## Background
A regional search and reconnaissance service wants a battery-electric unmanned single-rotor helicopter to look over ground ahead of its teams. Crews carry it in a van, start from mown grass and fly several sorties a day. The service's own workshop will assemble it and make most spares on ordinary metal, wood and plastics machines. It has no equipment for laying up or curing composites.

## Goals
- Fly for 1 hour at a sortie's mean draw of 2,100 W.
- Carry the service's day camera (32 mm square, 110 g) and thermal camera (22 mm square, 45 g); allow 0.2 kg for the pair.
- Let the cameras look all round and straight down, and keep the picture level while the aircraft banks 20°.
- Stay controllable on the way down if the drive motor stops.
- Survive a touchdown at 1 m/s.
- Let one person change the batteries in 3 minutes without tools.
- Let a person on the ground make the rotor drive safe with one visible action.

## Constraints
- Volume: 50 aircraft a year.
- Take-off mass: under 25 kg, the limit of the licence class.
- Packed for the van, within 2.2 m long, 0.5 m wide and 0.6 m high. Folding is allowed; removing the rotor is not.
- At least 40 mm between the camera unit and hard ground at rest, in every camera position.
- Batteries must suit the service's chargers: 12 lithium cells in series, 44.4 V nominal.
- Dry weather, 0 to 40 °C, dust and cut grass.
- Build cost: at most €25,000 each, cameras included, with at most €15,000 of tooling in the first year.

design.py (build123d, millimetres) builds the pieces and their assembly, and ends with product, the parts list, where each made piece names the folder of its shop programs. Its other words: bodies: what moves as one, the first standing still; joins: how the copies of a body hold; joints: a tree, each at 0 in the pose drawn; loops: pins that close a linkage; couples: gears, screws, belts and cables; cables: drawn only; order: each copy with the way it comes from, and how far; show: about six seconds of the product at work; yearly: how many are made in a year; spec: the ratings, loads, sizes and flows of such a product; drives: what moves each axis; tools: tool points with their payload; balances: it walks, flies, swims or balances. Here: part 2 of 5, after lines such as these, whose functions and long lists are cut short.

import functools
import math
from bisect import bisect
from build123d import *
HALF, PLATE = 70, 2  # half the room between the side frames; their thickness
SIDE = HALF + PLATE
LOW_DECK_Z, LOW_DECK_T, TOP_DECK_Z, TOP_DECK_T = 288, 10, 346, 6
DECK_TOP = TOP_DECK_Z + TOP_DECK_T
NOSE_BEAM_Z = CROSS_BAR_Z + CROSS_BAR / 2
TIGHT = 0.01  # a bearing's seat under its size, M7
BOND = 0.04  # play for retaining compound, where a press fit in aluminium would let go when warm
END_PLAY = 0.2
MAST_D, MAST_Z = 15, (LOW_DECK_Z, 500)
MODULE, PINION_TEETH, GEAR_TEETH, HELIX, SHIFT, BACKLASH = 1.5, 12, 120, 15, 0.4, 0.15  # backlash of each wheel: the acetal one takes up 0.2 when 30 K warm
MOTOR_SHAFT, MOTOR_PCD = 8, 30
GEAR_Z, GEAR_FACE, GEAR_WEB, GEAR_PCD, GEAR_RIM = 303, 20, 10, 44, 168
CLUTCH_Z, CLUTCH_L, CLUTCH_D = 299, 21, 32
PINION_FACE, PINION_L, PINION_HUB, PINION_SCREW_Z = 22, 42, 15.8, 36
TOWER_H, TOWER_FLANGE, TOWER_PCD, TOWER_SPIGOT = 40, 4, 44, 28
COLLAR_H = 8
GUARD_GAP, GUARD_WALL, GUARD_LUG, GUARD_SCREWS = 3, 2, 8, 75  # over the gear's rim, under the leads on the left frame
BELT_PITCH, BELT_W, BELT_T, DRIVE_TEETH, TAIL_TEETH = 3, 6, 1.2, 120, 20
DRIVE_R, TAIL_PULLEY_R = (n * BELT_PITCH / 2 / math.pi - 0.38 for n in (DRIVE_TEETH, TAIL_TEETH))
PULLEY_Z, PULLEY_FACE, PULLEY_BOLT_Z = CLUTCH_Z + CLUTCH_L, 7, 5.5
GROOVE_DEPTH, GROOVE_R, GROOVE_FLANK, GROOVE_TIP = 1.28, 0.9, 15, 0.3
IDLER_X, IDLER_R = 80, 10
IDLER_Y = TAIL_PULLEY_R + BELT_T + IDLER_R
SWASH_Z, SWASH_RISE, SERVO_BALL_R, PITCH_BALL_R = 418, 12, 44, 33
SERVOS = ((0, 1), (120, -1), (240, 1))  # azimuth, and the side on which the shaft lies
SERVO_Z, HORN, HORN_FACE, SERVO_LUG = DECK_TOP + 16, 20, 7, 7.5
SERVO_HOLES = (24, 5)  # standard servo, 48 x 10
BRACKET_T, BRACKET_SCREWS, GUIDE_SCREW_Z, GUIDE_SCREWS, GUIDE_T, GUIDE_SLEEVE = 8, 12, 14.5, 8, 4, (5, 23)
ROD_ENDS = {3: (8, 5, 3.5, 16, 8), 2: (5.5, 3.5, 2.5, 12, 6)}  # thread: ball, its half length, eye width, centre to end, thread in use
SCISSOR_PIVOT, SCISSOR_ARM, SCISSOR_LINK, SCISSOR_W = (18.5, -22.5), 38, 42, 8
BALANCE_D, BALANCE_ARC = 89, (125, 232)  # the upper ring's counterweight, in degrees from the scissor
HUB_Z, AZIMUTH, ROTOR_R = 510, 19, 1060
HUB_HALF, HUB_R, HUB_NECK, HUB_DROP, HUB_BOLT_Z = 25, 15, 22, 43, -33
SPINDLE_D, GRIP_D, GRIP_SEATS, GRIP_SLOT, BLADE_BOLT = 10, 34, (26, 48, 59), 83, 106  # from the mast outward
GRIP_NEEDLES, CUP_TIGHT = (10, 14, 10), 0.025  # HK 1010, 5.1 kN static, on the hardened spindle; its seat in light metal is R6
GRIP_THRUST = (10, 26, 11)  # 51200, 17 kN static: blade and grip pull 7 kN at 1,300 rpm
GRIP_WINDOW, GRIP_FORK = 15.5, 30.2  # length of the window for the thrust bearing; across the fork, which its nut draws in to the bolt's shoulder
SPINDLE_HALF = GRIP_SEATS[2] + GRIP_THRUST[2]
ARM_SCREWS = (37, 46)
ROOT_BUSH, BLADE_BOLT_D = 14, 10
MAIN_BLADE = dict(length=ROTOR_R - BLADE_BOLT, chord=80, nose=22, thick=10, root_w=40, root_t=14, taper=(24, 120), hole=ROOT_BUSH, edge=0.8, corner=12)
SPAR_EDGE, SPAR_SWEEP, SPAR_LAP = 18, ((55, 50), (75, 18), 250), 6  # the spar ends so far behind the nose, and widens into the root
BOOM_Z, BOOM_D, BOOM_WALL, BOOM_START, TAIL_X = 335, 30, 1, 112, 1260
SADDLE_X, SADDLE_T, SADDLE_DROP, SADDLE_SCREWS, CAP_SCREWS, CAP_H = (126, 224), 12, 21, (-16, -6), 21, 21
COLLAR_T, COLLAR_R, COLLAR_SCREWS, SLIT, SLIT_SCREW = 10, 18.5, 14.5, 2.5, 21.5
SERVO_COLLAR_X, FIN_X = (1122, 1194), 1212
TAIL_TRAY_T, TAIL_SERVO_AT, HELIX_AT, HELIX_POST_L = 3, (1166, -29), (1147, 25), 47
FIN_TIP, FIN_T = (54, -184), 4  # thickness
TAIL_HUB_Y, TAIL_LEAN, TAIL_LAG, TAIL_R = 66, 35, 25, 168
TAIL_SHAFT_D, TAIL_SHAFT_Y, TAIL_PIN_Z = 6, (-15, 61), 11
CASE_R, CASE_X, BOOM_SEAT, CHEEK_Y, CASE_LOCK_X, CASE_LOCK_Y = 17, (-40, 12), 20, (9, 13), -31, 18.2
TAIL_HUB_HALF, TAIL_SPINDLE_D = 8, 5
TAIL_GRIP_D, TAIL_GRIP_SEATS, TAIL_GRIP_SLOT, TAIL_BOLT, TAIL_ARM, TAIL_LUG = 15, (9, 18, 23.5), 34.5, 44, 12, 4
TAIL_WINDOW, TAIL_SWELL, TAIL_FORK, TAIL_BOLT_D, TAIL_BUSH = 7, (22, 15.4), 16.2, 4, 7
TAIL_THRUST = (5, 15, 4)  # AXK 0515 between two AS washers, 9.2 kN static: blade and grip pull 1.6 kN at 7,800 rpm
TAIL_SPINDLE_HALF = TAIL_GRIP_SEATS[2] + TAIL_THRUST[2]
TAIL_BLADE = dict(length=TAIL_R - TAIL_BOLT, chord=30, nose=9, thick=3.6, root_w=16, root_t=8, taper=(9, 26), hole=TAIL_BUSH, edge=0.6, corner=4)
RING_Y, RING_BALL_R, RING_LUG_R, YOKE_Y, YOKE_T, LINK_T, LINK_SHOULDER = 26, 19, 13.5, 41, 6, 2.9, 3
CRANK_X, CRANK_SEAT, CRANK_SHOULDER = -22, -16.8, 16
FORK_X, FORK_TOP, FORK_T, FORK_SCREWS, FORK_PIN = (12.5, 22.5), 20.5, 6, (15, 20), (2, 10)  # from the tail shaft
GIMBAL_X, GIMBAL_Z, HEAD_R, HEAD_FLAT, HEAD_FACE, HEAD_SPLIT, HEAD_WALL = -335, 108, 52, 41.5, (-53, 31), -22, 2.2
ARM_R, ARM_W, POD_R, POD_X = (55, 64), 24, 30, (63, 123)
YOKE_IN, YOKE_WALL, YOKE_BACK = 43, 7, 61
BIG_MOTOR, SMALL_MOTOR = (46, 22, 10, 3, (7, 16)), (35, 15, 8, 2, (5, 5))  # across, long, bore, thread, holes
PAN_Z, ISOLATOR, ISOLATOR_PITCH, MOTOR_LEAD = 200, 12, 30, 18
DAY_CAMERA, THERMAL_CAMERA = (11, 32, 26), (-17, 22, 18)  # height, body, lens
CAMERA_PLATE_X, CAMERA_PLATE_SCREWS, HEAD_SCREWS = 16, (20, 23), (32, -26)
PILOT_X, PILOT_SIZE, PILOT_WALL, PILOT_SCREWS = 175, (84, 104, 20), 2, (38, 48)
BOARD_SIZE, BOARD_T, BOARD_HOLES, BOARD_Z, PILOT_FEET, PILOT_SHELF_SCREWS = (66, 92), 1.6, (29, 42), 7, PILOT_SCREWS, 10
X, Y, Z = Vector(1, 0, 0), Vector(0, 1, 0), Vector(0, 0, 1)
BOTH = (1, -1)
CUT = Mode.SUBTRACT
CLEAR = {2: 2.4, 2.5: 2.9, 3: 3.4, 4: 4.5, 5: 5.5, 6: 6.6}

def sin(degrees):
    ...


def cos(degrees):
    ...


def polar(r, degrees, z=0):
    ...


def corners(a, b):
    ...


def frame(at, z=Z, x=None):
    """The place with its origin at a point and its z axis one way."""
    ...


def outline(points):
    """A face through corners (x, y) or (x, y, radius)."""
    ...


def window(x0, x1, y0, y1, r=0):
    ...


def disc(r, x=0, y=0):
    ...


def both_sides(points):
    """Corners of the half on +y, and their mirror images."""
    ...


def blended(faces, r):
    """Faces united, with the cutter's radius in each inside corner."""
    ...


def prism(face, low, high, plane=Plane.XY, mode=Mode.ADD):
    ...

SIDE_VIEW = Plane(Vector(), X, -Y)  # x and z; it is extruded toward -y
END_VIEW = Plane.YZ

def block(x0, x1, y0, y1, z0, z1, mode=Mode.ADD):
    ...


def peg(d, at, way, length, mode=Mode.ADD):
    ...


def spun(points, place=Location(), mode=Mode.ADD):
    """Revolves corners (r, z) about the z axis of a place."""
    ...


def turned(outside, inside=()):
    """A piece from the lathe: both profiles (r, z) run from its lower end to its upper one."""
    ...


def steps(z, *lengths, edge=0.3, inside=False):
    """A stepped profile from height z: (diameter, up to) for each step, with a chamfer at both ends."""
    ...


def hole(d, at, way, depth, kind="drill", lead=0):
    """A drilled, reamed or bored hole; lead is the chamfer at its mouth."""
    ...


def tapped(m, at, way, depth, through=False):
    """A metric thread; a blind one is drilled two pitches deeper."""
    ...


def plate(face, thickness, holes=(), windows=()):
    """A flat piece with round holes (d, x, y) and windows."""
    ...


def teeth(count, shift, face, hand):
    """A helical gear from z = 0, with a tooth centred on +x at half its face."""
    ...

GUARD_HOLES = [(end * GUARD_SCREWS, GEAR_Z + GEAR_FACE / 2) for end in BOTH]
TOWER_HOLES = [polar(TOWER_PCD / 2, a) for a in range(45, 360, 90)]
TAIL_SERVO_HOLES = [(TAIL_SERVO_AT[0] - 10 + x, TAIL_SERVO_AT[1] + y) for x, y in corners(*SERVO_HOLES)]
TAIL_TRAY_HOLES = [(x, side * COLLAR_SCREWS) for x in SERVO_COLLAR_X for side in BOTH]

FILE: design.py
def make_servo_tray():
    """Its origin lies on the axis of the tail servo's shaft."""
    sx, sy = TAIL_SERVO_AT
    front, rear = SERVO_COLLAR_X[0] - 6, SERVO_COLLAR_X[1] + 6
    edge = [(front, -20, 4), (front + 8, sy - 14, 4), (rear - 9, sy - 14, 4), (rear, -20, 4), (rear, 20, 4), (HELIX_AT[0], HELIX_AT[1] + 8, 8), (front, 20, 4)]
    with BuildPart() as part:
        flat = outline(edge).cut(window(sx - 30.3, sx + 10.3, sy - 10.3, sy + 10.3, 1.5), window(sx - 32, sx + 17, -15.4, 12, 3), *(disc(CLEAR[3] / 2, *p) for p in (*TAIL_TRAY_HOLES, HELIX_AT)))
        plate(Pos(-sx, -sy) * flat.face(), TAIL_TRAY_T)
        for x, y in TAIL_SERVO_HOLES:
            tapped(3, (x - sx, y - sy, TAIL_TRAY_T), -Z, TAIL_TRAY_T, through=True)
    return part.part


def make_fin():
    """A slotted blade that keeps the tail rotor off the ground."""
    tip_x, tip_y = FIN_TIP
    at = lambda share, side, inset=0: (2 + (tip_x - 2) * share + side * (13 - 6 * share - inset), -20 + (tip_y + 20) * share)
    edge = [(-9, 20, 4), (8, 20, 4), (*at(0, 1), 30), (*at(1, 1), 5), (*at(1, -1), 5), (*at(0, -1), 20)]
    slots = [outline([(*at(share, side, 6.2), 1.5) for share, side in ((a, 1), (b, 1), (b, -1), (a, -1))]) for a, b in ((0.03, 0.38), (0.45, 0.8))]
    with BuildPart() as part:
        plate(outline(edge), FIN_T, [(CLEAR[3], 0, side * COLLAR_SCREWS) for side in BOTH], slots)
    return part.part


def shaft(d, length):
    turned(steps(0, (d, length), edge=0.5 if d > 8 else 0.3))


def make_mast():
    with BuildPart() as part:
        shaft(MAST_D, MAST_Z[1] - MAST_Z[0])
        tapped(6, Z * 0, Z, 14)
        for z in (PULLEY_Z + PULLEY_BOLT_Z, HUB_Z + HUB_BOLT_Z):
            hole(4.1, (0, MAST_D / 2, z - MAST_Z[0]), -Y, MAST_D)
    return part.part


def ring(outside, bore, length):
    with BuildPart() as part:
        turned(steps(0, (outside, length), edge=0.2), steps(0, (bore, length), edge=0))
    return part.part


def make_clutch_spacer():
    return ring(17.8, MAST_D + 0.1, CLUTCH_Z - LOW_DECK_Z - 7 - END_PLAY)


def make_idler_spacer():
    return ring(8, 5.1, TOP_DECK_Z - BOOM_Z - 2.5)


def make_guide_sleeve():
    return ring(GUIDE_SLEEVE[0], 3.1, GUIDE_SLEEVE[1])


def make_mast_collar():
    with BuildPart() as part:
        turned(steps(0, (19, 1), (25, COLLAR_H)), steps(0, (MAST_D + 0.03, COLLAR_H), inside=True))
        for side in BOTH:
            tapped(4, (side * 12.5, 0, 4.5), -X * side, 5.5, through=True)
    return part.part


def make_bearing_tower():
    with BuildPart() as part:
        turned(steps(-4, (TOWER_SPIGOT - 0.03, 0), (54, TOWER_FLANGE), (34, TOWER_H)), steps(-4, (24, TOWER_H - 7), (28 - TIGHT, TOWER_H), inside=True))  # 6902
        for p in TOWER_HOLES:
            hole(CLEAR[4], p + Z * TOWER_FLANGE, -Z, TOWER_FLANGE)
    return part.part


GEAR_HOLES = [polar(GEAR_PCD / 2, a) for a in range(0, 360, 60)]


def make_clutch_hub():
    """A sprag clutch between two 6802 bearings."""
    flange = GEAR_Z - CLUTCH_Z
    with BuildPart() as part:
        outside = steps(0, (54, flange), (CLUTCH_D - 0.1, CLUTCH_L))
        outside[3] += (0.8,)  # radius behind the flange, against cracks in the quench
        turned(outside, steps(0, (24 - TIGHT, 5), (23, CLUTCH_L - 5), (24 - TIGHT, CLUTCH_L), inside=True))
        for p in GEAR_HOLES:
            tapped(4, p + Z * flange, -Z, flange, through=True)
    return part.part


def tip_d(count, shift):
    return MODULE * (count / cos(HELIX) + 2 + 2 * shift)


def gear_blank():
    with BuildPart() as part:
        turned(steps(0, (tip_d(GEAR_TEETH, -SHIFT), GEAR_FACE), edge=0), steps(0, (CLUTCH_D, GEAR_WEB), (GEAR_RIM, GEAR_FACE), edge=1, inside=True))
        for p in GEAR_HOLES:
            hole(CLEAR[4], p + Z * GEAR_WEB, -Z, GEAR_WEB)
        for a in range(30, 360, 60):
            hole(42, polar(56, a, GEAR_WEB), -Z, GEAR_WEB)
    return part.part


def make_main_gear():
    blank = gear_blank()
    with BuildPart() as part:
        add(teeth(GEAR_TEETH, -SHIFT, GEAR_FACE, -1))
        add(Solid.make_cylinder(GEAR_RIM / 2 + 2, GEAR_FACE) - blank, mode=CUT)
    return part.part


def make_gear_guard():
    """Keeps a loose lead off the main gear's rim, where that stands out of the left frame. Origin on the mast, level with the gear's lower face."""
    way, top, end = tip_d(GEAR_TEETH, -SHIFT) / 2 + GUARD_GAP, GEAR_FACE + GUARD_GAP + GUARD_WALL, GUARD_SCREWS + 5
    with BuildPart() as part:
        prism((disc(way + GUARD_WALL) & window(-end, end, -SIDE - 50, -SIDE)).face(), 0, top)
        block(-end, end, -SIDE - GUARD_LUG, -SIDE, 0, top)
        peg(2 * way, -Z, Z, top - GUARD_WALL + 1, CUT)
        for x, z in GUARD_HOLES:
            peg(4, (x, -SIDE, z - GEAR_Z), -Y, 5, CUT)
    return part.part


def pinion_blank():
    with BuildPart() as part:
        turned(steps(0, (tip_d(PINION_TEETH, SHIFT), PINION_FACE), (PINION_HUB, PINION_L), edge=0), steps(0, (MOTOR_SHAFT + 0.02, PINION_L), inside=True))
        tapped(4, (PINION_HUB / 2, 0, PINION_SCREW_Z), -X, 5, through=True)
    return part.part


def make_pinion():
    blank = pinion_blank()
    with BuildPart() as part:
        add(teeth(PINION_TEETH, SHIFT, PINION_FACE, 1))
        add(Solid.make_cylinder(5, PINION_FACE) - blank, mode=CUT)
        add(blank.split(Plane.XY.offset(PINION_FACE)))
    return part.part


PULLEY_TEETH_Z = BOOM_Z - PULLEY_FACE / 2 - PULLEY_Z


def pulley_rim(r, count):
    """HTD 3M grooves: a round floor, flaring flanks and rounded tips. A land lies on +x."""
    apex = r - GROOVE_DEPTH + GROOVE_R - GROOVE_R / sin(GROOVE_FLANK)
    mouth = GROOVE_FLANK - math.degrees(math.asin(apex * sin(GROOVE_FLANK) / r))
    groove = ((r, -mouth, GROOVE_TIP), (apex, 0, GROOVE_R), (r, mouth, GROOVE_TIP))
    return outline([(*tuple(polar(radius, 360 * (k + 0.5) / count + a))[:2], corner) for k in range(count) for radius, a, corner in groove])


def make_drive_pulley():
    """For an HTD 3M belt."""
    low, top = PULLEY_TEETH_Z, PULLEY_TEETH_Z + PULLEY_FACE
    with BuildPart() as part:
        turned(steps(0, (17.8, 1), (24, low - 1.5), (2 * DRIVE_R + 5, low), (2 * DRIVE_R + 0.4, top), edge=0), steps(0, (MAST_D + 0.02, low + 1.5), (106, top), inside=True))
        for a in range(0, 360, 60):
            hole(26, polar(35, a, low + 1.5), -Z, 3)
        hole(7.5, (0, 12, PULLEY_BOLT_Z), -Y, 1)
        hole(4.1, (0, 12, PULLEY_BOLT_Z), -Y, 12)
        tapped(4, (0, -12, PULLEY_BOLT_Z), Y, 5.5, through=True)
        prism((disc(DRIVE_R + 1) - pulley_rim(DRIVE_R, DRIVE_TEETH)).face(), low, top, mode=CUT)
    return part.part


def make_idler():
    with BuildPart() as part:
        turned(steps(-5, (2 * IDLER_R + 4, -3.5), (2 * IDLER_R, 3.5), (2 * IDLER_R + 4, 5)), steps(-5, (16 + BOND, 2.5), (13.5, 5), inside=True))  # 625
    return part.part


def make_servo_bracket():
    with BuildPart() as part:
        plate(outline([(-29, DECK_TOP - SERVO_Z, 1), (29, DECK_TOP - SERVO_Z, 1), (29, 19, 6), (-29, 19, 6)]), -BRACKET_T, windows=[window(-20.3, 20.3, -10.3, 10.3, 2)])
        for x, y in (*corners(*SERVO_HOLES), *((end * GUIDE_SCREWS, GUIDE_SCREW_Z) for end in BOTH)):
            tapped(3, (x, y, 0), -Z, BRACKET_T, through=True)
        for end in BOTH:
            tapped(3, (end * BRACKET_SCREWS, DECK_TOP - SERVO_Z, -BRACKET_T / 2), Y, 5.7, through=True)
    return part.part


def make_swash_guide():
    """On the rear servo's bracket; its slot keeps the lower swash ring from turning."""
    mid, slot, top = -10, GUIDE_SLEEVE[0] / 2 + 0.05, 76
    edge = [(-17, 10.5, 1), (13, 10.5, 2), (13, 19, 3), (mid + 10, 32, 10), (mid + 7, top, 2), (mid + slot, top, 1), (mid + slot, 22, slot), (mid - slot, 22, slot), (mid - slot, top, 1), (mid - 7, top, 2)]
    with BuildPart() as part:
        prism(outline(edge), 0, GUIDE_T)
        for end in BOTH:
            hole(CLEAR[3], (end * GUIDE_SCREWS, GUIDE_SCREW_Z, GUIDE_T), -Z, GUIDE_T)
    return part.part


def make_lower_swash_ring():
    """Stands still, on the outer ring of the 6806."""
    reach = SERVO_BALL_R - ROD_ENDS[3][1]
    arms = [Rot(0, 0, azimuth) * outline([(0, -12), (reach, -4, 0.5), (reach, 4, 0.5), (0, 12)]) for azimuth, _ in SERVOS]
    with BuildPart() as part:
        prism(blended([disc(25), *arms], 6), -5, 4)
        hole(39, Z * 4, -Z, 9, "bore")
        hole(42 + BOND, Z * 4, -Z, 7.5, "bore", 0.3)  # 6806
        for azimuth, _ in SERVOS:
            tapped(3, polar(reach, azimuth), polar(-1, azimuth), 8)
    return part.part


def make_upper_swash_ring():
    """Turns with the mast. Its spigot holds the ball inside and the 6806 outside; origin in the middle of the ball."""
    reach, low, top = PITCH_BALL_R - ROD_ENDS[3][1], SWASH_RISE - 3.5, SWASH_RISE + 4
    lug = window(0, PITCH_BALL_R + 4.5, -ROD_ENDS[3][1] - 7, -ROD_ENDS[3][1], 2)  # the scissor's
    sector = outline([(0, 0), *(tuple(polar(BALANCE_D, a))[:2] for a in BALANCE_ARC)])  # balances the whole scissor
    with BuildPart() as part:
        turned(steps(-4.5, (30 - BOND, 3.5), (33, low), (BALANCE_D, top)), steps(-4.5, (26 + BOND, 4.5), (24, top), inside=True))
        prism(blended([disc(18), lug, sector, window(-4.5, 4.5, -reach, reach, 0.5)], 3), -4.5, top, mode=Mode.INTERSECT)
        for side in BOTH:
            tapped(3, (0, side * reach, SWASH_RISE), -Y * side, 8)
        tapped(3, (PITCH_BALL_R, -ROD_ENDS[3][1], SWASH_RISE), -Y, 7, through=True)
    return part.part


def make_scissor_arm():
    """x from the pin on the hub to the elbow, z along the pins."""
    with BuildPart() as part:
        prism(window(-4.5, SCISSOR_ARM + 4.5, -4.5, 4.5, 4.5), -8, 8)
        for start, end in ((-9, 11), (SCISSOR_ARM - 14, SCISSOR_ARM + 9)):
            prism(window(start, end, -SCISSOR_W / 2 - 0.05, SCISSOR_W / 2 + 0.05, 2), -5, 5, SIDE_VIEW, CUT)
        for x in (0, SCISSOR_ARM):
            hole(2.98, (x, 0, 8), -Z, 16, "ream")
    return part.part


SCISSOR_BLOCK = SCISSOR_LINK - ROD_ENDS[3][3] - 1.5  # a thin nut is jammed between block and rod end


def make_scissor_link():
    with BuildPart() as part:
        prism(outline([(-4, -4, 4), (SCISSOR_BLOCK, -4, 1), (SCISSOR_BLOCK, 4, 1), (-4, 4, 4)]), -SCISSOR_W / 2, SCISSOR_W / 2)
        hole(3.03, Z * SCISSOR_W / 2, -Z, SCISSOR_W, "ream")
        tapped(3, X * SCISSOR_BLOCK, -X, 8)
    return part.part


SERVO_LINK, PITCH_LINK = SWASH_Z - SERVO_Z, HUB_Z - SWASH_Z - SWASH_RISE
PUSHROD = TAIL_X + CRANK_X - TAIL_SERVO_AT[0]


def rod_length(m, centres):
    return centres - 2 * (ROD_ENDS[m][3] - ROD_ENDS[m][4])


def link_rod(m, centres):
    with BuildPart() as part:
        peg(m, Z * 0, Z, rod_length(m, centres))
    return part.part


def make_servo_rod():
    return link_rod(3, SERVO_LINK)


def make_pitch_rod():
    return link_rod(3, PITCH_LINK)


def make_tail_rod():
    return link_rod(2, PUSHROD)


def make_rotor_hub():
    """Origin on the spindle, x along it."""
    neck, (pin_x, pin_z) = HUB_NECK / 2, SCISSOR_PIVOT
    with BuildPart() as part:
        prism(outline([(-HUB_R, -HUB_R, 0), (HUB_R, -HUB_R, 0), (HUB_R, HUB_R, HUB_R), (-HUB_R, HUB_R, HUB_R)]), -HUB_HALF, HUB_HALF, END_VIEW)
        prism(window(-neck, neck, -neck, neck, 3.5), -HUB_DROP, -HUB_R)
        prism(blended([window(-neck, neck, -neck, neck, 3.5), window(0, pin_x + 5, -SCISSOR_W / 2, SCISSOR_W / 2, 0.5)], 3), pin_z - 5.5, -HUB_R)
        hole(MAST_D + 0.02, -Z * HUB_DROP, Z, HUB_DROP - HUB_Z + MAST_Z[1], "bore", 0.5)
        hole(SPINDLE_D + 1, X * HUB_HALF, -X, 2 * HUB_HALF)
        for end in BOTH:
            hole(17.2, X * end * HUB_HALF, -X * end, 8, "bore", 0.5)  # squeezes the damper by a tenth
        hole(4.1, (0, neck, HUB_BOLT_Z), -Y, HUB_NECK)
        hole(3.03, (pin_x, SCISSOR_W / 2, pin_z), -Y, SCISSOR_W, "ream")
    return part.part


def spindle(d, half, m):
    with BuildPart() as part:
        shaft(d, 2 * half)
        tapped(m, Z * 0, Z, 2.5 * m)
        tapped(m, Z * 2 * half, -Z, 2.5 * m)
    return part.part


def make_spindle():
    return spindle(SPINDLE_D, SPINDLE_HALF, 6)


GRIP_FLAT, GRIP_END = GRIP_D / 2 - 1.5, BLADE_BOLT + 14


def make_blade_grip():
    """z from the mast outward, x along the blade's bolt, y toward the leading edge. The thrust bearing goes in through a window, so that the fork is solid."""
    (inner, outer, thrust), r, slot, way = GRIP_SEATS, GRIP_D / 2, MAIN_BLADE["root_t"] / 2 + 0.02, GRIP_THRUST[1] / 2 + 0.2
    half = [(way - 4.4, thrust), (way - 4.4, thrust - 2.2, 2.1), (way, thrust - 2.2, 2.1), (way, thrust + GRIP_WINDOW, 3)]  # relieved beside the bearing's seat
    with BuildPart() as part:
        bore = steps(inner, (26 - TIGHT, inner + 8), (19.6, outer), (GRIP_NEEDLES[1] - CUP_TIGHT, outer + GRIP_NEEDLES[2]), (13, thrust + 1), (10.5, GRIP_END), inside=True)  # 6000, HK 1010
        turned([(r - 2, inner), (r, inner + 2), (r, GRIP_END - 6), (r - 3, GRIP_END)], bore)
        prism(outline(half + [(-x, *rest) for x, *rest in reversed(half)]), -r, r, SIDE_VIEW, CUT)
        prism(window(-slot, slot, GRIP_SLOT, GRIP_END + 10, 2), -r, r, SIDE_VIEW, CUT)
        for side in BOTH:
            prism(window(-r, r, BLADE_BOLT - 10, GRIP_END), side * GRIP_FORK / 2, side * r, END_VIEW, CUT)
        block(-r, r, GRIP_FLAT, r, inner, ARM_SCREWS[1] + 5, CUT)
        hole(BLADE_BOLT_D, (GRIP_FORK / 2, 0, BLADE_BOLT), -X, GRIP_FORK, "ream")
        for z in ARM_SCREWS:
            tapped(3, (0, GRIP_FLAT, z), -Y, GRIP_FLAT - 9, through=True)
    return part.part


def make_pitch_arm():
    """x along the blade from the mast, y toward the leading edge."""
    seat, reach, end = GRIP_FLAT, PITCH_BALL_R - ROD_ENDS[3][1], ARM_SCREWS[1] + 4
    edge = [(end, seat, 1), (end, seat + 5, 1), (ARM_SCREWS[0] - 4, seat + 5, 2), (HUB_HALF + 2, reach, 6), (-4.5, reach, 1), (-4.5, reach - 8, 2), (HUB_HALF, reach - 8, 2), (HUB_HALF + 2, seat, 1)]
    with BuildPart() as part:
        prism(outline(edge), -4, 4)
        tapped(3, Y * reach, -Y, 8, through=True)
        for x in ARM_SCREWS:
            hole(CLEAR[3], (x, seat + 5, 0), -Y, 5)
    return part.part


def airfoil(share, b):
    """Half the thickness at a share of the chord: a NACA four-digit section with a land at both edges."""
    s = 0.004 + 0.996 * share
    return b["edge"] / 2 * s + 5 * b["thick"] * (0.2969 * math.sqrt(s) - 0.126 * s - 0.3516 * s**2 + 0.2843 * s**3 - 0.1036 * s**4)


def blade(b):
    """Origin on the bolt, x along the span, leading edge on -y."""
    shares = [(k / 16) ** 2 for k in range(17)]

    def section(x, heights, front, chord):
        top, under = ([Vector(x, front + chord * s, side * h) for s, h in zip(shares, heights)] for side in BOTH)
        faces = [Edge.make_spline(points, parameters=[k / 16 for k in range(17)]) for points in (top, under)]
        return Wire([faces[0], Edge.make_line(top[-1], under[-1]), faces[1], Edge.make_line(under[0], top[0])])

    root, (start, full) = b["root_w"] / 2, b["taper"]
    foil = [airfoil(s, b) for s in shares]
    with BuildPart() as part:
        add(Solid.make_loft([section(start, [b["root_t"] / 2] * 17, -root, 2 * root), *(section(x, foil, -b["nose"], b["chord"]) for x in (full, b["length"]))], ruled=True))
        prism(outline([(-root, -root, root), (start, -root), (start, root), (-root, root, root)]), -b["root_t"] / 2, b["root_t"] / 2)
        for y, side in ((-b["nose"], -1), (b["chord"] - b["nose"], 1)):
            r = b["corner"]
            prism(Pos(b["length"] - r, y - side * r) * (window(0, r + 1, *sorted((0, side * (r + 1)))) - disc(r)).face(), -10, 10, mode=CUT)
    return part.part


def root_hole(b):
    hole(b["hole"], Z * b["root_t"] / 2, -Z, b["root_t"], "ream" if b["hole"] < 13 else "drill")


def behind_the_spar(mode):
    """The afterbody's share of a main blade. It meets the spar in a half lap."""
    (out, knee, straight), end = SPAR_SWEEP, MAIN_BLADE["length"] + 10

    def plan(shift):
        edge = SPAR_EDGE - MAIN_BLADE["nose"] + shift
        return outline([(out[0] + shift, out[1]), (knee[0] + shift, knee[1] + shift, 10), (straight, edge, 200), (end, edge), (end, 70), (out[0] + shift, 70)])

    add(Solid.extrude(plan(-SPAR_LAP / 2), Z * 10).fuse(Solid.extrude(plan(SPAR_LAP / 2), -Z * 10)).clean(), mode=mode)


def make_main_blade():
    """Spar and root in one piece. With the light afterbody, the section's centre of mass lies 21 mm behind the nose, at 26% of the chord and ahead of the bolt."""
    whole = blade(MAIN_BLADE)
    with BuildPart() as part:
        add(whole)
        behind_the_spar(CUT)
        root_hole(MAIN_BLADE)
    return part.part


def make_blade_afterbody():
    whole = blade(MAIN_BLADE)
    with BuildPart() as part:
        add(whole)
        behind_the_spar(Mode.INTERSECT)
    return part.part


def make_root_bush():
    return ring(ROOT_BUSH - 0.1, BLADE_BOLT_D + 0.02, MAIN_BLADE["root_t"] - 0.2)


def make_tail_blade():
    whole = blade(TAIL_BLADE)
    with BuildPart() as part:
        add(whole)
        root_hole(TAIL_BLADE)
    return part.part


def make_tail_root_bush():
    return ring(TAIL_BUSH - 0.1, TAIL_BOLT_D + 0.02, TAIL_BLADE["root_t"] - 0.2)


def make_tail_spindle_washer():
    return ring(TAIL_THRUST[1] - 1, 3.2, 2)  # backs the needles' thin race


CASE_WALL_X = CASE_X[0] + BOOM_SEAT + 3
CASE_CLAMP = (CASE_X[0] + 6, 21)


def make_tail_case():
    """Origin on the tail shaft."""
    front, rear = CASE_X
    ears = outline([(0, CRANK_SEAT), (RING_Y + 5, CRANK_SEAT, 2), (RING_Y + 5, -8, 2), (25.5, -8, 3), (25.5, 6.5, 2), (0, 6.5)])
    pad = outline(both_sides([(-CASE_R * cos(35), CASE_R * sin(35)), (-CASE_LOCK_Y, (CASE_R - CASE_LOCK_Y * cos(35)) / sin(35), 2)]))  # under the lock screw
    with BuildPart() as part:
        prism(blended([disc(CASE_R), ears, pad], 3), front, CASE_WALL_X, END_VIEW)
        peg(2 * CASE_R, X * CASE_WALL_X, X, rear - CASE_WALL_X)
        cheek = outline([(front - 1, -20), (CASE_WALL_X + 1, -20), (CASE_WALL_X + 1, -CASE_R), (rear, -10.5, 10), (rear, 10.5, 10), (CASE_WALL_X + 1, CASE_R), (CASE_WALL_X + 1, 20), (front - 1, 20)])
        prism(cheek, -40, 40, SIDE_VIEW, Mode.INTERSECT)
        block(CASE_WALL_X + 1, rear, -CHEEK_Y[0], CHEEK_Y[0], -20, 20, CUT)
        for side in BOTH:
            block(-11, rear, *sorted((side * CHEEK_Y[1], side * 20)), -20, 20, CUT)
        hole(13 - TIGHT, Y * CHEEK_Y[1], -Y, 2 * CHEEK_Y[1], "ream")  # F686
        hole(24, X * front, X, CASE_WALL_X + 5 - front, "bore")
        hole(BOOM_D, X * front, X, BOOM_SEAT, "bore", 0.5)
        prism(window(front - 3, front + 14, -SLIT / 2, SLIT / 2, SLIT / 2), -40, -BOOM_D / 2 + 0.5, SIDE_VIEW, CUT)
        hole(CLEAR[3], (*CASE_CLAMP, 6.5), -Z, 6.5)
        tapped(3, (*CASE_CLAMP, -SLIT / 2), -Z, 7)
        tapped(3, (CRANK_X, RING_Y, CRANK_SEAT), Z, 6)
        tapped(3, (CASE_LOCK_X, -CASE_LOCK_Y, 0), Y, 4, through=True)
    return part.part


def make_tail_shaft():
    """z from the hub's end, with a flat for the pulley's set screw."""
    with BuildPart() as part:
        shaft(TAIL_SHAFT_D, TAIL_SHAFT_Y[1] - TAIL_SHAFT_Y[0])
        hole(2, (0, TAIL_SHAFT_D / 2, TAIL_PIN_Z - TAIL_HUB_Y + TAIL_SHAFT_Y[1]), -Y, TAIL_SHAFT_D, "ream")
        block(TAIL_SHAFT_D / 2 - 0.5, 4, -4, 4, TAIL_SHAFT_Y[1] - 3, TAIL_SHAFT_Y[1] + 3, CUT)
    return part.part


def make_tail_hub():
    """Origin on the spindle, x along it, z toward the case."""
    with BuildPart() as part:
        prism(outline([(-6.5, -6.5, 6.5), (6.5, -6.5, 6.5), (6.5, 4, 6), (5, 8, 6), (5, 17, 1), (-5, 17, 1), (-5, 8, 6), (-6.5, 4, 6)]), -TAIL_HUB_HALF, TAIL_HUB_HALF, END_VIEW)
        hole(TAIL_SPINDLE_D + 2, X * TAIL_HUB_HALF, -X, 2 * TAIL_HUB_HALF)
        for end in BOTH:
            hole(8.6, X * end * TAIL_HUB_HALF, -X * end, 3, "bore", 0.3)  # squeezes the damper by a tenth
        hole(TAIL_SHAFT_D + 0.02, Z * 17, -Z, 15.5, "ream")
        hole(1.98, (0, 5, TAIL_PIN_Z), -Y, 10, "ream")
    return part.part


def make_tail_spindle():
    return spindle(TAIL_SPINDLE_D, TAIL_SPINDLE_HALF, 3)


TAIL_GRIP_END = TAIL_BOLT + 7


def make_tail_grip():
    """Laid out as the main grip, with its pitch horn in one piece."""
    (inner, outer, thrust), r, slot = TAIL_GRIP_SEATS, TAIL_GRIP_D / 2, TAIL_BLADE["root_t"] / 2 + 0.02
    (wide, deep), way = (size / 2 for size in TAIL_SWELL), TAIL_THRUST[1] / 2 + 1.3
    horn, swell = blended([disc(r), window(-3, 3, 0, TAIL_ARM + 3, 2.9)], 2.5), window(-wide, wide, -deep, deep, deep)
    with BuildPart() as part:
        prism(horn, inner, inner + TAIL_LUG)
        prism((horn & swell).face(), inner, thrust)
        prism(swell, thrust - 3, TAIL_GRIP_SLOT - 1)
        prism(window(-TAIL_FORK / 2, TAIL_FORK / 2, -deep, deep, 5), thrust, TAIL_GRIP_END)
        hole(6, Z * inner, Z, TAIL_GRIP_SLOT - inner)
        hole(7.5, Z * inner, Z, outer + 4.5 - inner)
        hole(10 - TIGHT, Z * inner, Z, outer + 4 - inner, "bore")  # MR105
        hole(11 - TIGHT, Z * inner, Z, 5, "bore", 0.3)  # 685
        prism(window(-way, way, thrust, thrust + TAIL_WINDOW, 1.3), -deep, deep, SIDE_VIEW, CUT)
        prism(window(-slot, slot, TAIL_GRIP_SLOT, TAIL_GRIP_END + 5, 1), -deep, deep, SIDE_VIEW, CUT)
        hole(TAIL_BOLT_D, (TAIL_FORK / 2, 0, TAIL_BOLT), -X, TAIL_FORK, "ream")
        tapped(2, (0, TAIL_ARM, inner), Z, TAIL_LUG, through=True)
    return part.part


def make_slider_sleeve():
    """z toward the hub, from the middle of its bearing."""
    with BuildPart() as part:
        turned(steps(-4, (10.4, -2.5), (8 - BOND / 2, YOKE_Y + YOKE_T / 2 - RING_Y), edge=0.2), steps(-4, (TAIL_SHAFT_D + 0.03, YOKE_Y + YOKE_T / 2 - RING_Y), edge=0))
    return part.part


def make_pitch_yoke():
    """On the slider, in the tail rotor's axes."""
    face = TAIL_GRIP_SEATS[0] + TAIL_LUG
    half = [(face, -TAIL_ARM - 3.5, 0.5), (face, -TAIL_ARM + 3.5, 1), (7, -2, 3), (7, 7, 6)]
    half = [(face - 7, -TAIL_ARM - 3.5, 2), *half]
    with BuildPart() as part:
        prism(outline(half + [(-x, -y, r) for x, y, r in half]), -YOKE_T / 2, YOKE_T / 2)
        peg(10.4, Z * 0, Z, YOKE_Y - RING_Y - 2.5)
        hole(8, Z * (YOKE_Y - RING_Y - 2.5), -Z, YOKE_Y - RING_Y - 2.5 + YOKE_T / 2, "ream", 0.3)
        for end in BOTH:
            tapped(2, (end * face, -end * TAIL_ARM, 0), -X * end, 4.5)
    return part.part


TAIL_LINK = TAIL_HUB_Y - YOKE_Y


def make_tail_link():
    with BuildPart() as part:
        prism(window(-3.2, TAIL_LINK + 3.2, -3.2, 3.2, 3.2), 0, LINK_T)
        for x in (0, TAIL_LINK):
            hole(3.03, (x, 0, LINK_T), -Z, LINK_T, "ream")
    return part.part


def make_pitch_ring():
    with BuildPart() as part:
        prism(blended([disc(10), window(-3, 3, -RING_LUG_R, RING_BALL_R - 5, 0.5)], 2.5), -2.5, 3.5)
        block(-6, 6, -RING_LUG_R, -10.2, -FORK_PIN[0] / 2 - 0.03, FORK_PIN[0] / 2 + 0.03, CUT)  # for the pin of the crank's fork
        hole(14, -Z * 2.5, Z, 6, "bore")
        hole(16 + BOND, -Z * 2.5, Z, 5, "bore", 0.3)  # 688
        tapped(2, Y * (RING_BALL_R - 5), -Y, RING_BALL_R - 12.5, through=True)
    return part.part


TAIL_SERVO_Z = BOOM_Z - COLLAR_R - SERVO_LUG
PUSHROD_Y, PUSHROD_Z = TAIL_SERVO_AT[1] + HORN, TAIL_SERVO_Z - 3 + ROD_ENDS[2][1]
CRANK_TOP = BOOM_Z + CRANK_SEAT - 0.1
CRANK_H = CRANK_SHOULDER - 0.2
CRANK_ARM = PUSHROD_Z - ROD_ENDS[2][1] - CRANK_TOP + CRANK_H


def make_bell_crank():
    """Origin on top of its pivot. The upper arm takes the ring's ball and the fork, the lower one the pushrod."""
    arm = RING_Y - PUSHROD_Y
    with BuildPart() as part:
        prism(outline([(-4.5, 4.5, 4.5), (-4.5, -4.5, 4.5), (4.5, -4.5), (4.5, 4.5, 4.5)]), -CRANK_H, 0)
        prism(outline(both_sides([(-4.5, 4.5, 4.5), (FORK_X[1] + 1.5 - CRANK_X, 4.5, 2)])), -4, 0)
        prism(outline([(-4.5, 0), (-3, -arm - 3, 2.8), (3, -arm - 3, 2.8), (4.5, -4.5), (4.5, 0)]), -CRANK_H, CRANK_ARM - CRANK_H)
        hole(4.03, Z * 0, -Z, CRANK_H, "ream")
        hole(6.47, X * -CRANK_X, -Z, 4, "ream")
        tapped(2, (0, -arm, -CRANK_H), Z, CRANK_ARM, through=True)
        for x in FORK_SCREWS:
            hole(CLEAR[2.5], X * (x - CRANK_X), -Z, 4)
    return part.part


def make_crank_fork():
    """Reaches round the tail shaft, so that the crank drives the pitch ring above as well as below and can't cock the slider. Origin on the shaft, y up."""
    (front, rear), foot, under = FORK_X, CRANK_TOP - BOOM_Z, RING_LUG_R + 1
    with BuildPart() as part:
        prism(outline([(front, foot), (rear, foot), (rear, foot + 10, 3), (front + 6, FORK_TOP, 4), (-3, FORK_TOP, 1), (-3, under, 1), (front, under, 5)]), -FORK_T / 2, FORK_T / 2)
        hole(FORK_PIN[0] - 0.02, Y * FORK_TOP, -Y, FORK_TOP - under, "ream")
        for x in FORK_SCREWS:
            tapped(2.5, (x, foot, 0), Y, 7)
    return part.part


PAN_TOP = PAN_Z + BIG_MOTOR[1]
BASE_H = NOSE_BEAM_Z - ISOLATOR - PAN_TOP
ROLL_WALL = YOKE_BACK + BIG_MOTOR[1]
ALONG_X = frame(Vector(), X)


def make_gimbal_base():
    """Hangs on four isolators and holds pan motor and slip ring."""
    p = ISOLATOR_PITCH
    with BuildPart() as part:
        spun([(5.5, 0), (27, 0, 2), (27, BASE_H), (25, BASE_H), (25, 4, 1), (5.5, 4)])
        prism(window(-p - 6, p + 6, -p - 6, p + 6, 6) - disc(25), BASE_H - 4, BASE_H)
        for x, y in corners(p, p):
            peg(3.6, (x, y, BASE_H), -Z, 4, CUT)
        for x, y in corners(*BIG_MOTOR[4]):
            peg(3.6, (x, y, 0), Z, 4, CUT)
        peg(5, X * MOTOR_LEAD, Z, 4, CUT)
        for end in BOTH:
            peg(6, (end * 11, 0, 4), Z, 4)
            peg(2.3, (end * 11, 0, 8), -Z, 8, CUT)
    return part.part


def arc_band(inner, outer, low, end):
    """Side view of the arm that curves over the head, down to a height and on aft."""
    start = lambda r: Vector(-10, math.sqrt(r * r - 100))
    foot = lambda r, z: Vector(math.sqrt(r * r - z * z), z)
    high = low + outer - inner + 2
    edges = [
        Edge.make_three_point_arc(start(inner), polar(inner, 60), foot(inner, low)),
        *Wire.make_polygon([foot(inner, low), (end, low), (end - 8, high), foot(outer, high)], close=False).edges(),
        Edge.make_three_point_arc(foot(outer, high), polar(outer, 60), start(outer)),
        Edge.make_line(start(outer), start(inner)),
    ]
    return Face(Wire(edges))


POD_SCREWS, DRIVER_SCREWS, DRIVER_BOSS = 24.5, 12, 7.5
DRIVER_X = POD_X[1] - DRIVER_BOSS - 8  # the gimbal controller's sockets

def make_pan_arm():
    """Origin at the middle of the camera head; the pod behind it holds roll motor and gimbal controller."""
    top, (front, rear) = PAN_Z - GIMBAL_Z, POD_X
    with BuildPart() as part:
        prism(arc_band(*ARM_R, 25, ROLL_WALL + 22), -ARM_W / 2, ARM_W / 2, SIDE_VIEW)
        spun([(0, ARM_R[0] + 3), (9, ARM_R[0] + 3), (9, top - 4, 2), (22, top - 4), (22, top), (0, top)])
        spun([(0, front), (POD_R, front, 1.5), (POD_R, rear), (0, rear)], ALONG_X)
        peg(2 * POD_R - 9, X * front, X, ROLL_WALL - front, CUT)
        peg(2 * POD_R - 5, X * rear, -X, rear - ROLL_WALL - 4, CUT)
        peg(BIG_MOTOR[2], X * ROLL_WALL, X, 4, CUT)
        peg(5, (ROLL_WALL, 0, -MOTOR_LEAD), X, 4, CUT)
        for z, y in corners(*BIG_MOTOR[4]):
            peg(3.6, (ROLL_WALL, y, z), X, 4, CUT)
            peg(3.6, (z, y, top), -Z, 4, CUT)
        for side in BOTH:
            peg(7, (ROLL_WALL + 4, side * POD_SCREWS, 0), X, rear - ROLL_WALL - 4)
            peg(2.3, (rear, side * POD_SCREWS, 0), -X, 9, CUT)
        peg(11, Z * top, -Z, top - ARM_R[0] + 1, CUT)  # cable way
        prism(arc_band(ARM_R[0] - 1, ARM_R[0] + 6, 23.5, ROLL_WALL + 16) & window(0, 200, 0, 100), -3, 3, SIDE_VIEW, CUT)
    return part.part


def make_pod_cap():
    """z aft, from the pod's end."""
    with BuildPart() as part:
        spun([(0, 0), (POD_R, 0), (POD_R, 3, 2.5), (0, 3)])
        for side in BOTH:
            peg(3.2, (side * POD_SCREWS, 0, 0), Z, 3, CUT)
            peg(6, (0, side * DRIVER_SCREWS, 0), -Z, DRIVER_BOSS)
            peg(2.3, (0, side * DRIVER_SCREWS, -DRIVER_BOSS), Z, DRIVER_BOSS + 1.2, CUT)
    return part.part


AXLE_SCREWS = 11


def make_gimbal_yoke():
    out = YOKE_IN + YOKE_WALL

    def band(r, side):
        return (disc(r) & window(0, r, -side, side)).face()

    with BuildPart() as part:
        prism(band(YOKE_BACK, out), -11, 11)
        peg(44, X * YOKE_BACK, -X, YOKE_BACK - ARM_R[0])
        for side in BOTH:
            spun([(0, YOKE_IN), (21, YOKE_IN), (21, out, 3), (0, out)], frame(Vector(), Y * side))
        prism(band(ARM_R[0], YOKE_IN), -25, 25, mode=CUT)
        prism((band(YOKE_BACK - 2, out - 2) & window(0, 70, 0, 70)).face(), -4, 4, mode=CUT)  # cable way
        peg(BIG_MOTOR[2], X * YOKE_BACK, -X, 12, CUT)
        peg(8, Y * YOKE_IN, Y, YOKE_WALL - 2, CUT)
        for z, y in corners(*BIG_MOTOR[4]):
            spun([(0, 0), (1.8, 0), (1.8, 4), (3.3, 4), (3.3, 14), (0, 14)], frame((YOKE_BACK, y, z), -X), CUT)
        for x, z in corners(*SMALL_MOTOR[4]):
            peg(2.6, (x, out, z), -Y, YOKE_WALL, CUT)
        peg(12.4, -Y * out, Y, YOKE_WALL, CUT)
        for end in BOTH:
            peg(2.3, (0, -out, end * AXLE_SCREWS), Y, YOKE_WALL, CUT)
    return part.part


def make_tilt_axle():
    """z inward from the yoke's left face."""
    seat = YOKE_IN + YOKE_WALL - HEAD_FLAT
    with BuildPart() as part:
        turned(steps(-2, (30, 0), (12, seat), (10, seat + 5)))
        for end in BOTH:
            hole(3.2, (end * AXLE_SCREWS, 0, -2), Z, 2)
    return part.part


def head_body(wall=0):
    """The camera head: a ball with flat cheeks and a flat face."""
    r, face, rim = HEAD_R - wall, HEAD_FACE[0] + 1.6 * wall, HEAD_FACE[1] - wall / 2
    joint = polar(r, 112)
    profile = Wire([
        Edge.make_three_point_arc(X * r, Y * r, joint),
        Edge.make_tangent_arc(joint, polar(1, 202), (face, rim)),
        *Wire.make_polygon([(face, rim), (face, 0), (r, 0)], close=False).edges(),
    ])
    return Solid.revolve(Face(profile), 360, Axis.X) & Solid.make_box(200, 2 * (HEAD_FLAT - wall), 200, Plane((-100, wall - HEAD_FLAT, -100)))


TILT_FACE = YOKE_IN - SMALL_MOTOR[1]


def head_bosses(start, end):
    for side in BOTH:
        add(Solid.make_cylinder(4.5, abs(end - start), Plane(frame((start, side * HEAD_SCREWS[0], HEAD_SCREWS[1]), X * (end - start)))) & head_body(HEAD_WALL / 2))


def make_camera_housing():
    with BuildPart() as part:
        add(head_body() - head_body(HEAD_WALL))
        head_bosses(HEAD_SPLIT, 60)
        peg(42, Y * (TILT_FACE - 3), Y, HEAD_FLAT - TILT_FACE + 2)
        peg(26, -Y * (HEAD_FLAT - 1), Y, 6)
        for y, z in corners(*CAMERA_PLATE_SCREWS):
            add(Solid.make_cylinder(3.2, 40, Plane(frame((CAMERA_PLATE_X + PLATE, y, z), X))) & head_body(HEAD_WALL / 2))
            peg(2.3, (CAMERA_PLATE_X + PLATE, y, z), X, 9, CUT)
        block(-60, HEAD_SPLIT, -60, 60, -60, 60, CUT)
        peg(38, Y * TILT_FACE, Y, 20, CUT)
        peg(SMALL_MOTOR[2], Y * TILT_FACE, -Y, 3, CUT)
        for x, z in corners(*SMALL_MOTOR[4]):
            peg(2.6, (x, TILT_FACE, z), -Y, 3, CUT)
        for side in BOTH:
            peg(2.3, (HEAD_SPLIT, side * HEAD_SCREWS[0], HEAD_SCREWS[1]), X, 9, CUT)
        peg(17.5, -Y * HEAD_FLAT, Y, 8, CUT)
        peg(19.2, -Y * HEAD_FLAT, Y, 5, CUT)  # 6800, set in epoxy on its axle
    return part.part


def make_camera_face():
    with BuildPart() as part:
        add(head_body() - head_body(HEAD_WALL))
        head_bosses(HEAD_SPLIT, -60)
        block(HEAD_SPLIT, 60, -60, 60, -60, 60, CUT)
        for z, _, lens in (DAY_CAMERA, THERMAL_CAMERA):
            spun([(0, -1), (lens / 2 + 1.2, -1), (lens / 2 + 1.2, 2), (lens / 2 - 0.8, 2), (lens / 2 - 0.8, 5), (0, 5)], frame((HEAD_FACE[0], 0, z), X), CUT)
        for side in BOTH:
            spun([(0, 0), (1.6, 0), (1.6, 3), (3.2, 3), (3.2, 40), (0, 40)], frame((HEAD_SPLIT, side * HEAD_SCREWS[0], HEAD_SCREWS[1]), -X), CUT)
    return part.part


CAMERA_HOLES = [(side * (body / 2 - 4), z) for z, body, _ in (DAY_CAMERA, THERMAL_CAMERA) for side in BOTH]


def make_camera_plate():
    y, z = CAMERA_PLATE_SCREWS
    with BuildPart() as part:
        half = [(y + 4, z + 5, 4), (y + 4, 14, 2), (y + 1, 10, 2), (y + 1, -10, 2), (y + 4, -14, 2), (y + 4, -z - 5, 4)]
        plate(outline(half + [(-u, -v, r) for u, v, r in half]), PLATE, [*((3.2, *p) for p in corners(y, z)), *((CLEAR[2], *p) for p in CAMERA_HOLES)])
    return part.part


PILOT_SHELF_Z = BOOM_Z + CAP_H + 2
PILOT_SHELF_HOLES = [(x - PILOT_X, side * PILOT_SHELF_SCREWS) for x in SADDLE_X for side in BOTH]
PILOT_Z = PILOT_SHELF_Z + PLATE + ISOLATOR


def make_autopilot_shelf():
    with BuildPart() as part:
        x, y = (size + 6 for size in PILOT_FEET)
        half = [(-55, 15, 4), (-x, y, 6), (x, y, 6), (55, 15, 4)]
        plate(outline(both_sides(half)), PLATE, [(CLEAR[3], *p) for p in PILOT_SHELF_HOLES + corners(*PILOT_FEET)], [window(12 - x, x - 12, 12 - y, y - 12, 8)])
    return part.part


def make_autopilot_case():
    length, width, height = PILOT_SIZE
    x, y, post = length / 2 - PILOT_WALL, width / 2 - PILOT_WALL, 6
    notch = [(x, y - post, 3), (x - post, y - post, 2.5), (x - post, y, 3)]
    half = notch + [(-a, b, r) for a, b, r in reversed(notch)]
    with BuildPart() as part:
        prism(window(-length / 2, length / 2, -width / 2, width / 2, 4), 0, height)
        prism(outline(both_sides(half)), BOARD_Z, height, mode=CUT)
        a, b = BOARD_HOLES[0] - 3.5, BOARD_HOLES[1] - 3.5
        notch = [(x, b, 4), (a, b, 3), (a, y, 4)]
        prism(outline(both_sides(notch + [(-u, v, r) for u, v, r in reversed(notch)])), PILOT_WALL, BOARD_Z, mode=CUT)
        for p in corners(*PILOT_SCREWS):
            tapped(3, (*p, height), -Z, height, through=True)
        for p in corners(*BOARD_HOLES):
            tapped(2.5, (*p, BOARD_Z), -Z, BOARD_Z, through=True)
    return part.part


PLUG_ROWS, PLUG_ROW = 25, (12, 76)  # x and size of the two rows of plugs


def make_autopilot_lid():
    length, width, _ = PILOT_SIZE
    with BuildPart() as part:
        slots = [Pos(end * PLUG_ROWS, 0) * window(-PLUG_ROW[0] / 2, PLUG_ROW[0] / 2, -PLUG_ROW[1] / 2, PLUG_ROW[1] / 2, 1) for end in BOTH]
        plate(window(-length / 2, length / 2, -width / 2, width / 2, 4), PLATE, [(CLEAR[3], *p) for p in corners(*PILOT_SCREWS)], slots)
    return part.part


def make_autopilot_board():
    length, width = BOARD_SIZE
    with BuildPart() as part:
        plate(window(-length / 2, length / 2, -width / 2, width / 2), BOARD_T, [(2.7, *p) for p in corners(*BOARD_HOLES)])
    return part.part


# Bought parts: their outsides
HEADS = {  # across, high, key
    "ISO4762": {2: (3.8, 2, 1.5), 2.5: (4.5, 2.5, 2), 3: (5.5, 3, 2.5), 4: (7, 4, 3), 5: (8.5, 5, 4), 6: (10, 6, 5)},
    "ISO7380": {3: (5.7, 1.65, 2), 4: (7.6, 2.2, 2.5), 5: (9.5, 2.75, 3), 6: (10.5, 3.3, 4)},
    "TAPPING": {2.9: (5.5, 2.4, 2)},
}
NUTS = {3: (5.5, 2.4, 4), 4: (7, 3.2, 5), 8: (13, 6.8, 9.2)}  # across flats, hexagon, overall
BEARINGS = {"6902": (15, 28, 7), "6802": (15, 24, 5), "6000": (10, 26, 8), "6806": (30, 42, 7), "6800": (10, 19, 5), "688": (8, 16, 5), "625": (5, 16, 5), "685": (5, 11, 5), "MR105": (5, 10, 4), "F686": (6, 13, 5)}


def hexagon(flats):
    return outline([tuple(polar(flats / 2 / cos(30), a))[:2] for a in range(0, 360, 60)])


def round_part(*points):
    with BuildPart() as part:
        spun(list(points))
    return part.part


def tube(outside, bore, low, high):
    return round_part((bore / 2, low), (outside / 2, low), (outside / 2, high), (bore / 2, high))


def screw(name):
    kind, size = name.split()
    d, length = map(float, size.lstrip("M").split("x"))
    tip = [(0, -length), (0.38 * d, -length), (d / 2, 0.12 * d - length)] if kind != "TAPPING" else [(0, -length), (0.3, -length), (d / 2, 0.8 * d - length)]
    across, high, key = HEADS[kind][d] if kind in HEADS else (d, 0, d / 2)
    rim = {"ISO4762": [(across / 2, 0.9 * high), (0.45 * across, high)], "ISO7380": [(across / 2, 0.15 * high), (0.45 * across, 0.45 * high), (0.23 * across, high)], "TAPPING": [(across / 2, 0.55 * high), (0.33 * across, high)]}.get(kind)
    with BuildPart() as part:
        spun([*tip, (d / 2, 0), *([(across / 2, 0), *rim] if rim else []), (0, high)])
        prism(hexagon(key), high - 0.55 * (high or d), high, mode=CUT)
    return part.part


def locknut(m):
    flats, high, overall = NUTS[m]
    with BuildPart() as part:
        prism(hexagon(flats), 0, high)
        spun([(0, high), (0.47 * flats, high), (0.4 * flats, overall), (0, overall)])
        peg(m, Z * 0, Z, overall, CUT)
    return part.part


def thin_nut(m):
    with BuildPart() as part:
        prism(hexagon({2: 4, 3: 5.5}[m]) - disc(m / 2), 0, m / 2)
    return part.part


def dowel(d, length):
    return round_part((0, 0), *steps(0, (d, length), edge=0.1 * d), (0, length))


def bearing_ring(size, outer):
    bore, across, width = BEARINGS[size]
    race = 0.16 * (across - bore)
    land, rim = bore / 2 + race, across / 2 - race
    groove = lambda play: [(land + play, 0.7 * width - play), (land - 0.4 * race + play, width / 2), (land + play, 0.3 * width + play)]
    if not outer:
        return round_part(*steps(0, (bore, width), edge=0.2, inside=True), (land, width), *groove(0), (land, 0))
    shield = land + 0.04
    flange = [(across / 2, width - 1), (across / 2 + 1, width - 1), (across / 2 + 1, width)] if size[0] == "F" else [(across / 2, width - 0.2), (across / 2 - 0.2, width)]
    return round_part((shield, 0.3), (rim, 0.3), (rim, 0), (across / 2 - 0.2, 0), (across / 2, 0.2), *flange, (rim, width), (rim, width - 0.3), (shield, width - 0.3), *groove(0.04))


def needle_cup(bore, across, width):
    """Cup, cage and needles as one, with their running play on the shaft."""
    return round_part((bore / 2 + 0.015, 0), *steps(0, (across, width), edge=0.4), (bore / 2 + 0.015, width))


def thrust_race(bore, across, width, turning):
    """The loose race with the cage lies inboard, the tight race outboard."""
    return tube(across, bore + 0.3, 0, 0.7 * width) if turning else tube(across - 0.3, bore, 0.7 * width, width)


def ball_zone(r, half, bore):
    with BuildPart() as part:
        Sphere(r)
        block(-r, r, -r, r, -half, half, Mode.INTERSECT)
        peg(bore, -Z * r, Z, 2 * r, CUT)
    return part.part


def spherical_race():
    with BuildPart() as part:
        peg(26, -Z * 4.5, Z, 9)
        Sphere(11.03, mode=CUT)
    return part.part


def rod_end_ball(m):
    ball, half = ROD_ENDS[m][:2]
    with BuildPart() as part:
        Sphere(ball / 2)
        peg(m + 1.3, -Z * half, Z, 2 * half)
        peg(m + 0.04, -Z * half, Z, 2 * half, CUT)
    return part.part


def rod_end_eye(m):
    """z through the ball, the shank along x."""
    ball, _, width, reach, thread = ROD_ENDS[m]
    with BuildPart() as part:
        peg(1.4 * ball, -Z * width / 2, Z, width)
        spun([(0, ball / 2), (width / 2 - 0.1, ball / 2), (0.9 * m, reach - thread), (0.9 * m, reach), (0, reach)], ALONG_X)
        Sphere(ball / 2 + 0.03, mode=CUT)
        peg(m, X * reach, -X, thread + 1, CUT)
    return part.part


def link_ball():
    with BuildPart() as part:
        Sphere(2.5)
        spun([(0, 0), (1.3, 0), (1.3, -3.8), (2.2, -3.8), (2.2, -5), (1, -5), (1, -8.5), (0, -8.5)])
    return part.part


def ball_cup():
    with BuildPart() as part:
        peg(6.5, -Z * 1.9, Z, 3.8)
        Sphere(2.53, mode=CUT)
    return part.part


def shoulder_screw(d, length, m, thread, across, high=2):
    r = d / 2 - 0.01
    with BuildPart() as part:
        spun([(0, -length - thread), (m / 2, -length - thread), (m / 2, -length), (r, -length), (r, 0), (across / 2, 0), (across / 2, high), (0, high)])
        prism(hexagon(d / 2), 0.4 * high, high, mode=CUT)
    return part.part


def servo_case():
    with BuildPart() as part:
        prism(window(-10, 30, -10, 10, 2), -38, 0)
        prism(window(-17, 37, -9, 9, 2), -SERVO_LUG - 2.5, -SERVO_LUG)
        peg(6.06, Z * 0, -Z, 8, CUT)
        for x, y in corners(*SERVO_HOLES):
            peg(3.4, (10 + x, y, 0), -Z, 12, CUT)
    return part.part


def servo_output():
    return round_part((0, -8), (3, -8), (3, 4), (1.5, 4), (1.5, -3), (0, -3))


def servo_horn(m):
    with BuildPart() as part:
        peg(10, Z, Z, HORN_FACE - 1)
        prism(outline([(0, -4.5), (HORN + 3.5, -3.2, 3), (HORN + 3.5, 3.2, 3), (0, 4.5)]), 3, HORN_FACE)
        spun([(0, 0), (3, 0), (3, 4), (1.6, 4), (1.6, HORN_FACE), (0, HORN_FACE)], mode=CUT)
        peg(m, X * HORN, Z, HORN_FACE, CUT)
    return part.part


def motor_stator():
    with BuildPart() as part:
        spun([(4.03, -2), (9.48, -2), (9.48, 0), (29, 0), (30, 8), (27, 8), (27, 50), (4.03, 50)])
        for a in range(45, 360, 90):
            peg(4, polar(MOTOR_PCD / 2, a), Z, 8, CUT)
    return part.part


def motor_rotor():
    tip, flat = LOW_DECK_Z + 0.5 - DECK_TOP, GEAR_Z - 1 + PINION_SCREW_Z - DECK_TOP
    with BuildPart() as part:
        spun([(0, tip), (3.6, tip), (4, tip + 0.4), (4, 50), (7, 50), (7, 53), (27.5, 53), (27.5, 9), (31.5, 9), (31.5, 58, 3), (0, 58)])
        block(3.5, 5, -4, 4, flat - 4, flat + 4, CUT)
        for a in range(0, 360, 60):
            peg(11, polar(18, a, 52), Z, 7, CUT)
    return part.part


def tail_pulley():
    """Its set screw goes in through a tooth."""
    r, half, boss = TAIL_PULLEY_R, PULLEY_FACE / 2, CHEEK_Y[0] - 1 - END_PLAY / 2
    with BuildPart() as part:
        prism(pulley_rim(r, TAIL_TEETH), -half, half)
        for side in BOTH:
            spun([(0, half), (r + 2, half), (r + 2, half + 1), (4, half + 1), (4, boss), (0, boss)], frame(Vector(), Z * side))
        peg(TAIL_SHAFT_D, -Z * 10, Z, 20, CUT)
        peg(3, X * r, -X, r, CUT)
    return part.part


BELT_SLANT = math.degrees(math.atan2(IDLER_Y, IDLER_X) + math.acos((DRIVE_R + BELT_T + IDLER_R) / math.hypot(IDLER_X, IDLER_Y)))
BELT_LENGTH = 2 * (TAIL_X - IDLER_X + math.radians(180 - BELT_SLANT) * (DRIVE_R + 0.38) + math.sqrt(IDLER_X**2 + IDLER_Y**2 - (DRIVE_R + BELT_T + IDLER_R) ** 2) + math.radians(90 - BELT_SLANT) * (IDLER_R + BELT_T)) + TAIL_TEETH * BELT_PITCH / 2


def tail_belt():
    """Round the drive pulley, between the idlers and, a quarter turn further, round the tail pulley. Its teeth are not drawn."""
    idler, flip = Vector(IDLER_X, IDLER_Y), lambda p: Vector(p.X, -p.Y)

    def run(out):
        leave, meet, neck = polar(DRIVE_R + out, BELT_SLANT), idler - polar(IDLER_R + BELT_T - out, BELT_SLANT), idler - Y * (IDLER_R + BELT_T - out)
        bend = idler - polar(IDLER_R + BELT_T - out, (BELT_SLANT + 90) / 2)
        return [
            Edge.make_three_point_arc(neck, bend, meet), Edge.make_line(meet, leave), Edge.make_three_point_arc(leave, -X * (DRIVE_R + out), flip(leave)),
            Edge.make_line(flip(leave), flip(meet)), Edge.make_three_point_arc(flip(meet), flip(bend), flip(neck)),
        ]

    r = TAIL_PULLEY_R
    ends = [Edge.make_line((IDLER_X, side * r), (IDLER_X, side * (r + BELT_T))) for side in BOTH]
    with BuildPart() as part:
        prism(Face(Wire(run(0) + run(BELT_T) + ends)), -BELT_W / 2, BELT_W / 2)
        for side in BOTH:
            stations = []
            for k in range(7):
                share = k / 6
                centre = Vector(IDLER_X + (TAIL_X - IDLER_X) * share, side * (r + BELT_T / 2) * (1 - share), side * (r + BELT_T / 2) * share)
                stations.append((frame(centre, X, Y) * Rot(0, 0, 90 * share) * window(-BELT_T / 2, BELT_T / 2, -BELT_W / 2, BELT_W / 2)).outer_wire())
            add(Solid.make_loft(stations))
        prism((Pos(TAIL_X, 0) * ((disc(r + BELT_T) - disc(r)) & window(0, 20, -20, 20))).face(), -BELT_W / 2, BELT_W / 2, SIDE_VIEW)
    return part.part


def gimbal_stator(size):
    across, length, bore, m, holes = size
    with BuildPart() as part:
        spun([(bore / 2, 0), (across / 2 - 0.5, 0), (across / 2 - 0.5, 0.3 * length), (across / 2 - 2.53, 0.3 * length), (across / 2 - 2.53, 0.7 * length), (bore / 2, 0.7 * length)])
        for x, y in corners(*holes):
            peg(m, (x, y, 0), Z, 0.3 * length, CUT)
    return part.part


def gimbal_rotor(size):
    across, length, bore, m, holes = size
    with BuildPart() as part:
        spun([(bore / 2, 0.7 * length), (across / 2 - 2.5, 0.7 * length), (across / 2 - 2.5, 0.33 * length), (across / 2, 0.33 * length), (across / 2, length, 1), (bore / 2, length)])
        for x, y in corners(*holes):
            peg(m, (x, y, length), -Z, 0.3 * length, CUT)
    return part.part


def slip_ring_case():
    with BuildPart() as part:
        spun([(3.03, 0), (14.5, 0), (14.5, 2), (6.25, 2), (6.25, 22), (0, 22), (0, 12), (3.03, 12)])
        for end in BOTH:
            peg(3.2, X * end * 11, Z, 2, CUT)
    return part.part


def camera(body, lens, back):
    """z forward from its mounting face."""
    with BuildPart() as part:
        prism(window(-body / 2, body / 2, -body / 2, body / 2, 2), 0, back)
        peg(lens, Z * 0, Z, CAMERA_PLATE_X - HEAD_FACE[0] - 5)
        for side in BOTH:
            peg(2, X * side * (body / 2 - 4), Z, 5, CUT)
    return part.part


def camera_gyro():
    with BuildPart() as part:
        prism(window(-8, 8, -7, 7, 1.5), 0, 5)
    return part.part


def boxed_unit(length, width, height, m, holes, fins=0):
    """An electronic unit in a case, with tapped holes underneath."""
    with BuildPart() as part:
        prism(window(-length / 2, length / 2, -width / 2, width / 2, 3), 0, height)
        for k in range(fins):
            middle = (k - (fins - 1) / 2) * 6
            block(middle - 2, middle + 2, -width / 2, width / 2, height - 6, height, CUT)
        for x, y in corners(*holes):
            peg(m, (x, y, 0), Z, 2.2 * m, CUT)
    return part.part


def gimbal_controller():
    with BuildPart() as part:
        prism(window(-16, 16, -16, 16, 4), 0, 1.6)
        block(-12, 12, -8, 8, 1.6, 8)
        for side in BOTH:
            peg(3.2, Y * side * DRIVER_SCREWS, Z, 1.6, CUT)
    return part.part


def isolator():
    """A rubber bobbin with a stud on top and a thread underneath."""
    return round_part((1.5, 0), (5, 0), (5, 2), (4, ISOLATOR / 2), (5, ISOLATOR - 2), (5, ISOLATOR), (1.5, ISOLATOR), (1.5, ISOLATOR + 6), (0, ISOLATOR + 6), (0, 5), (1.5, 5))
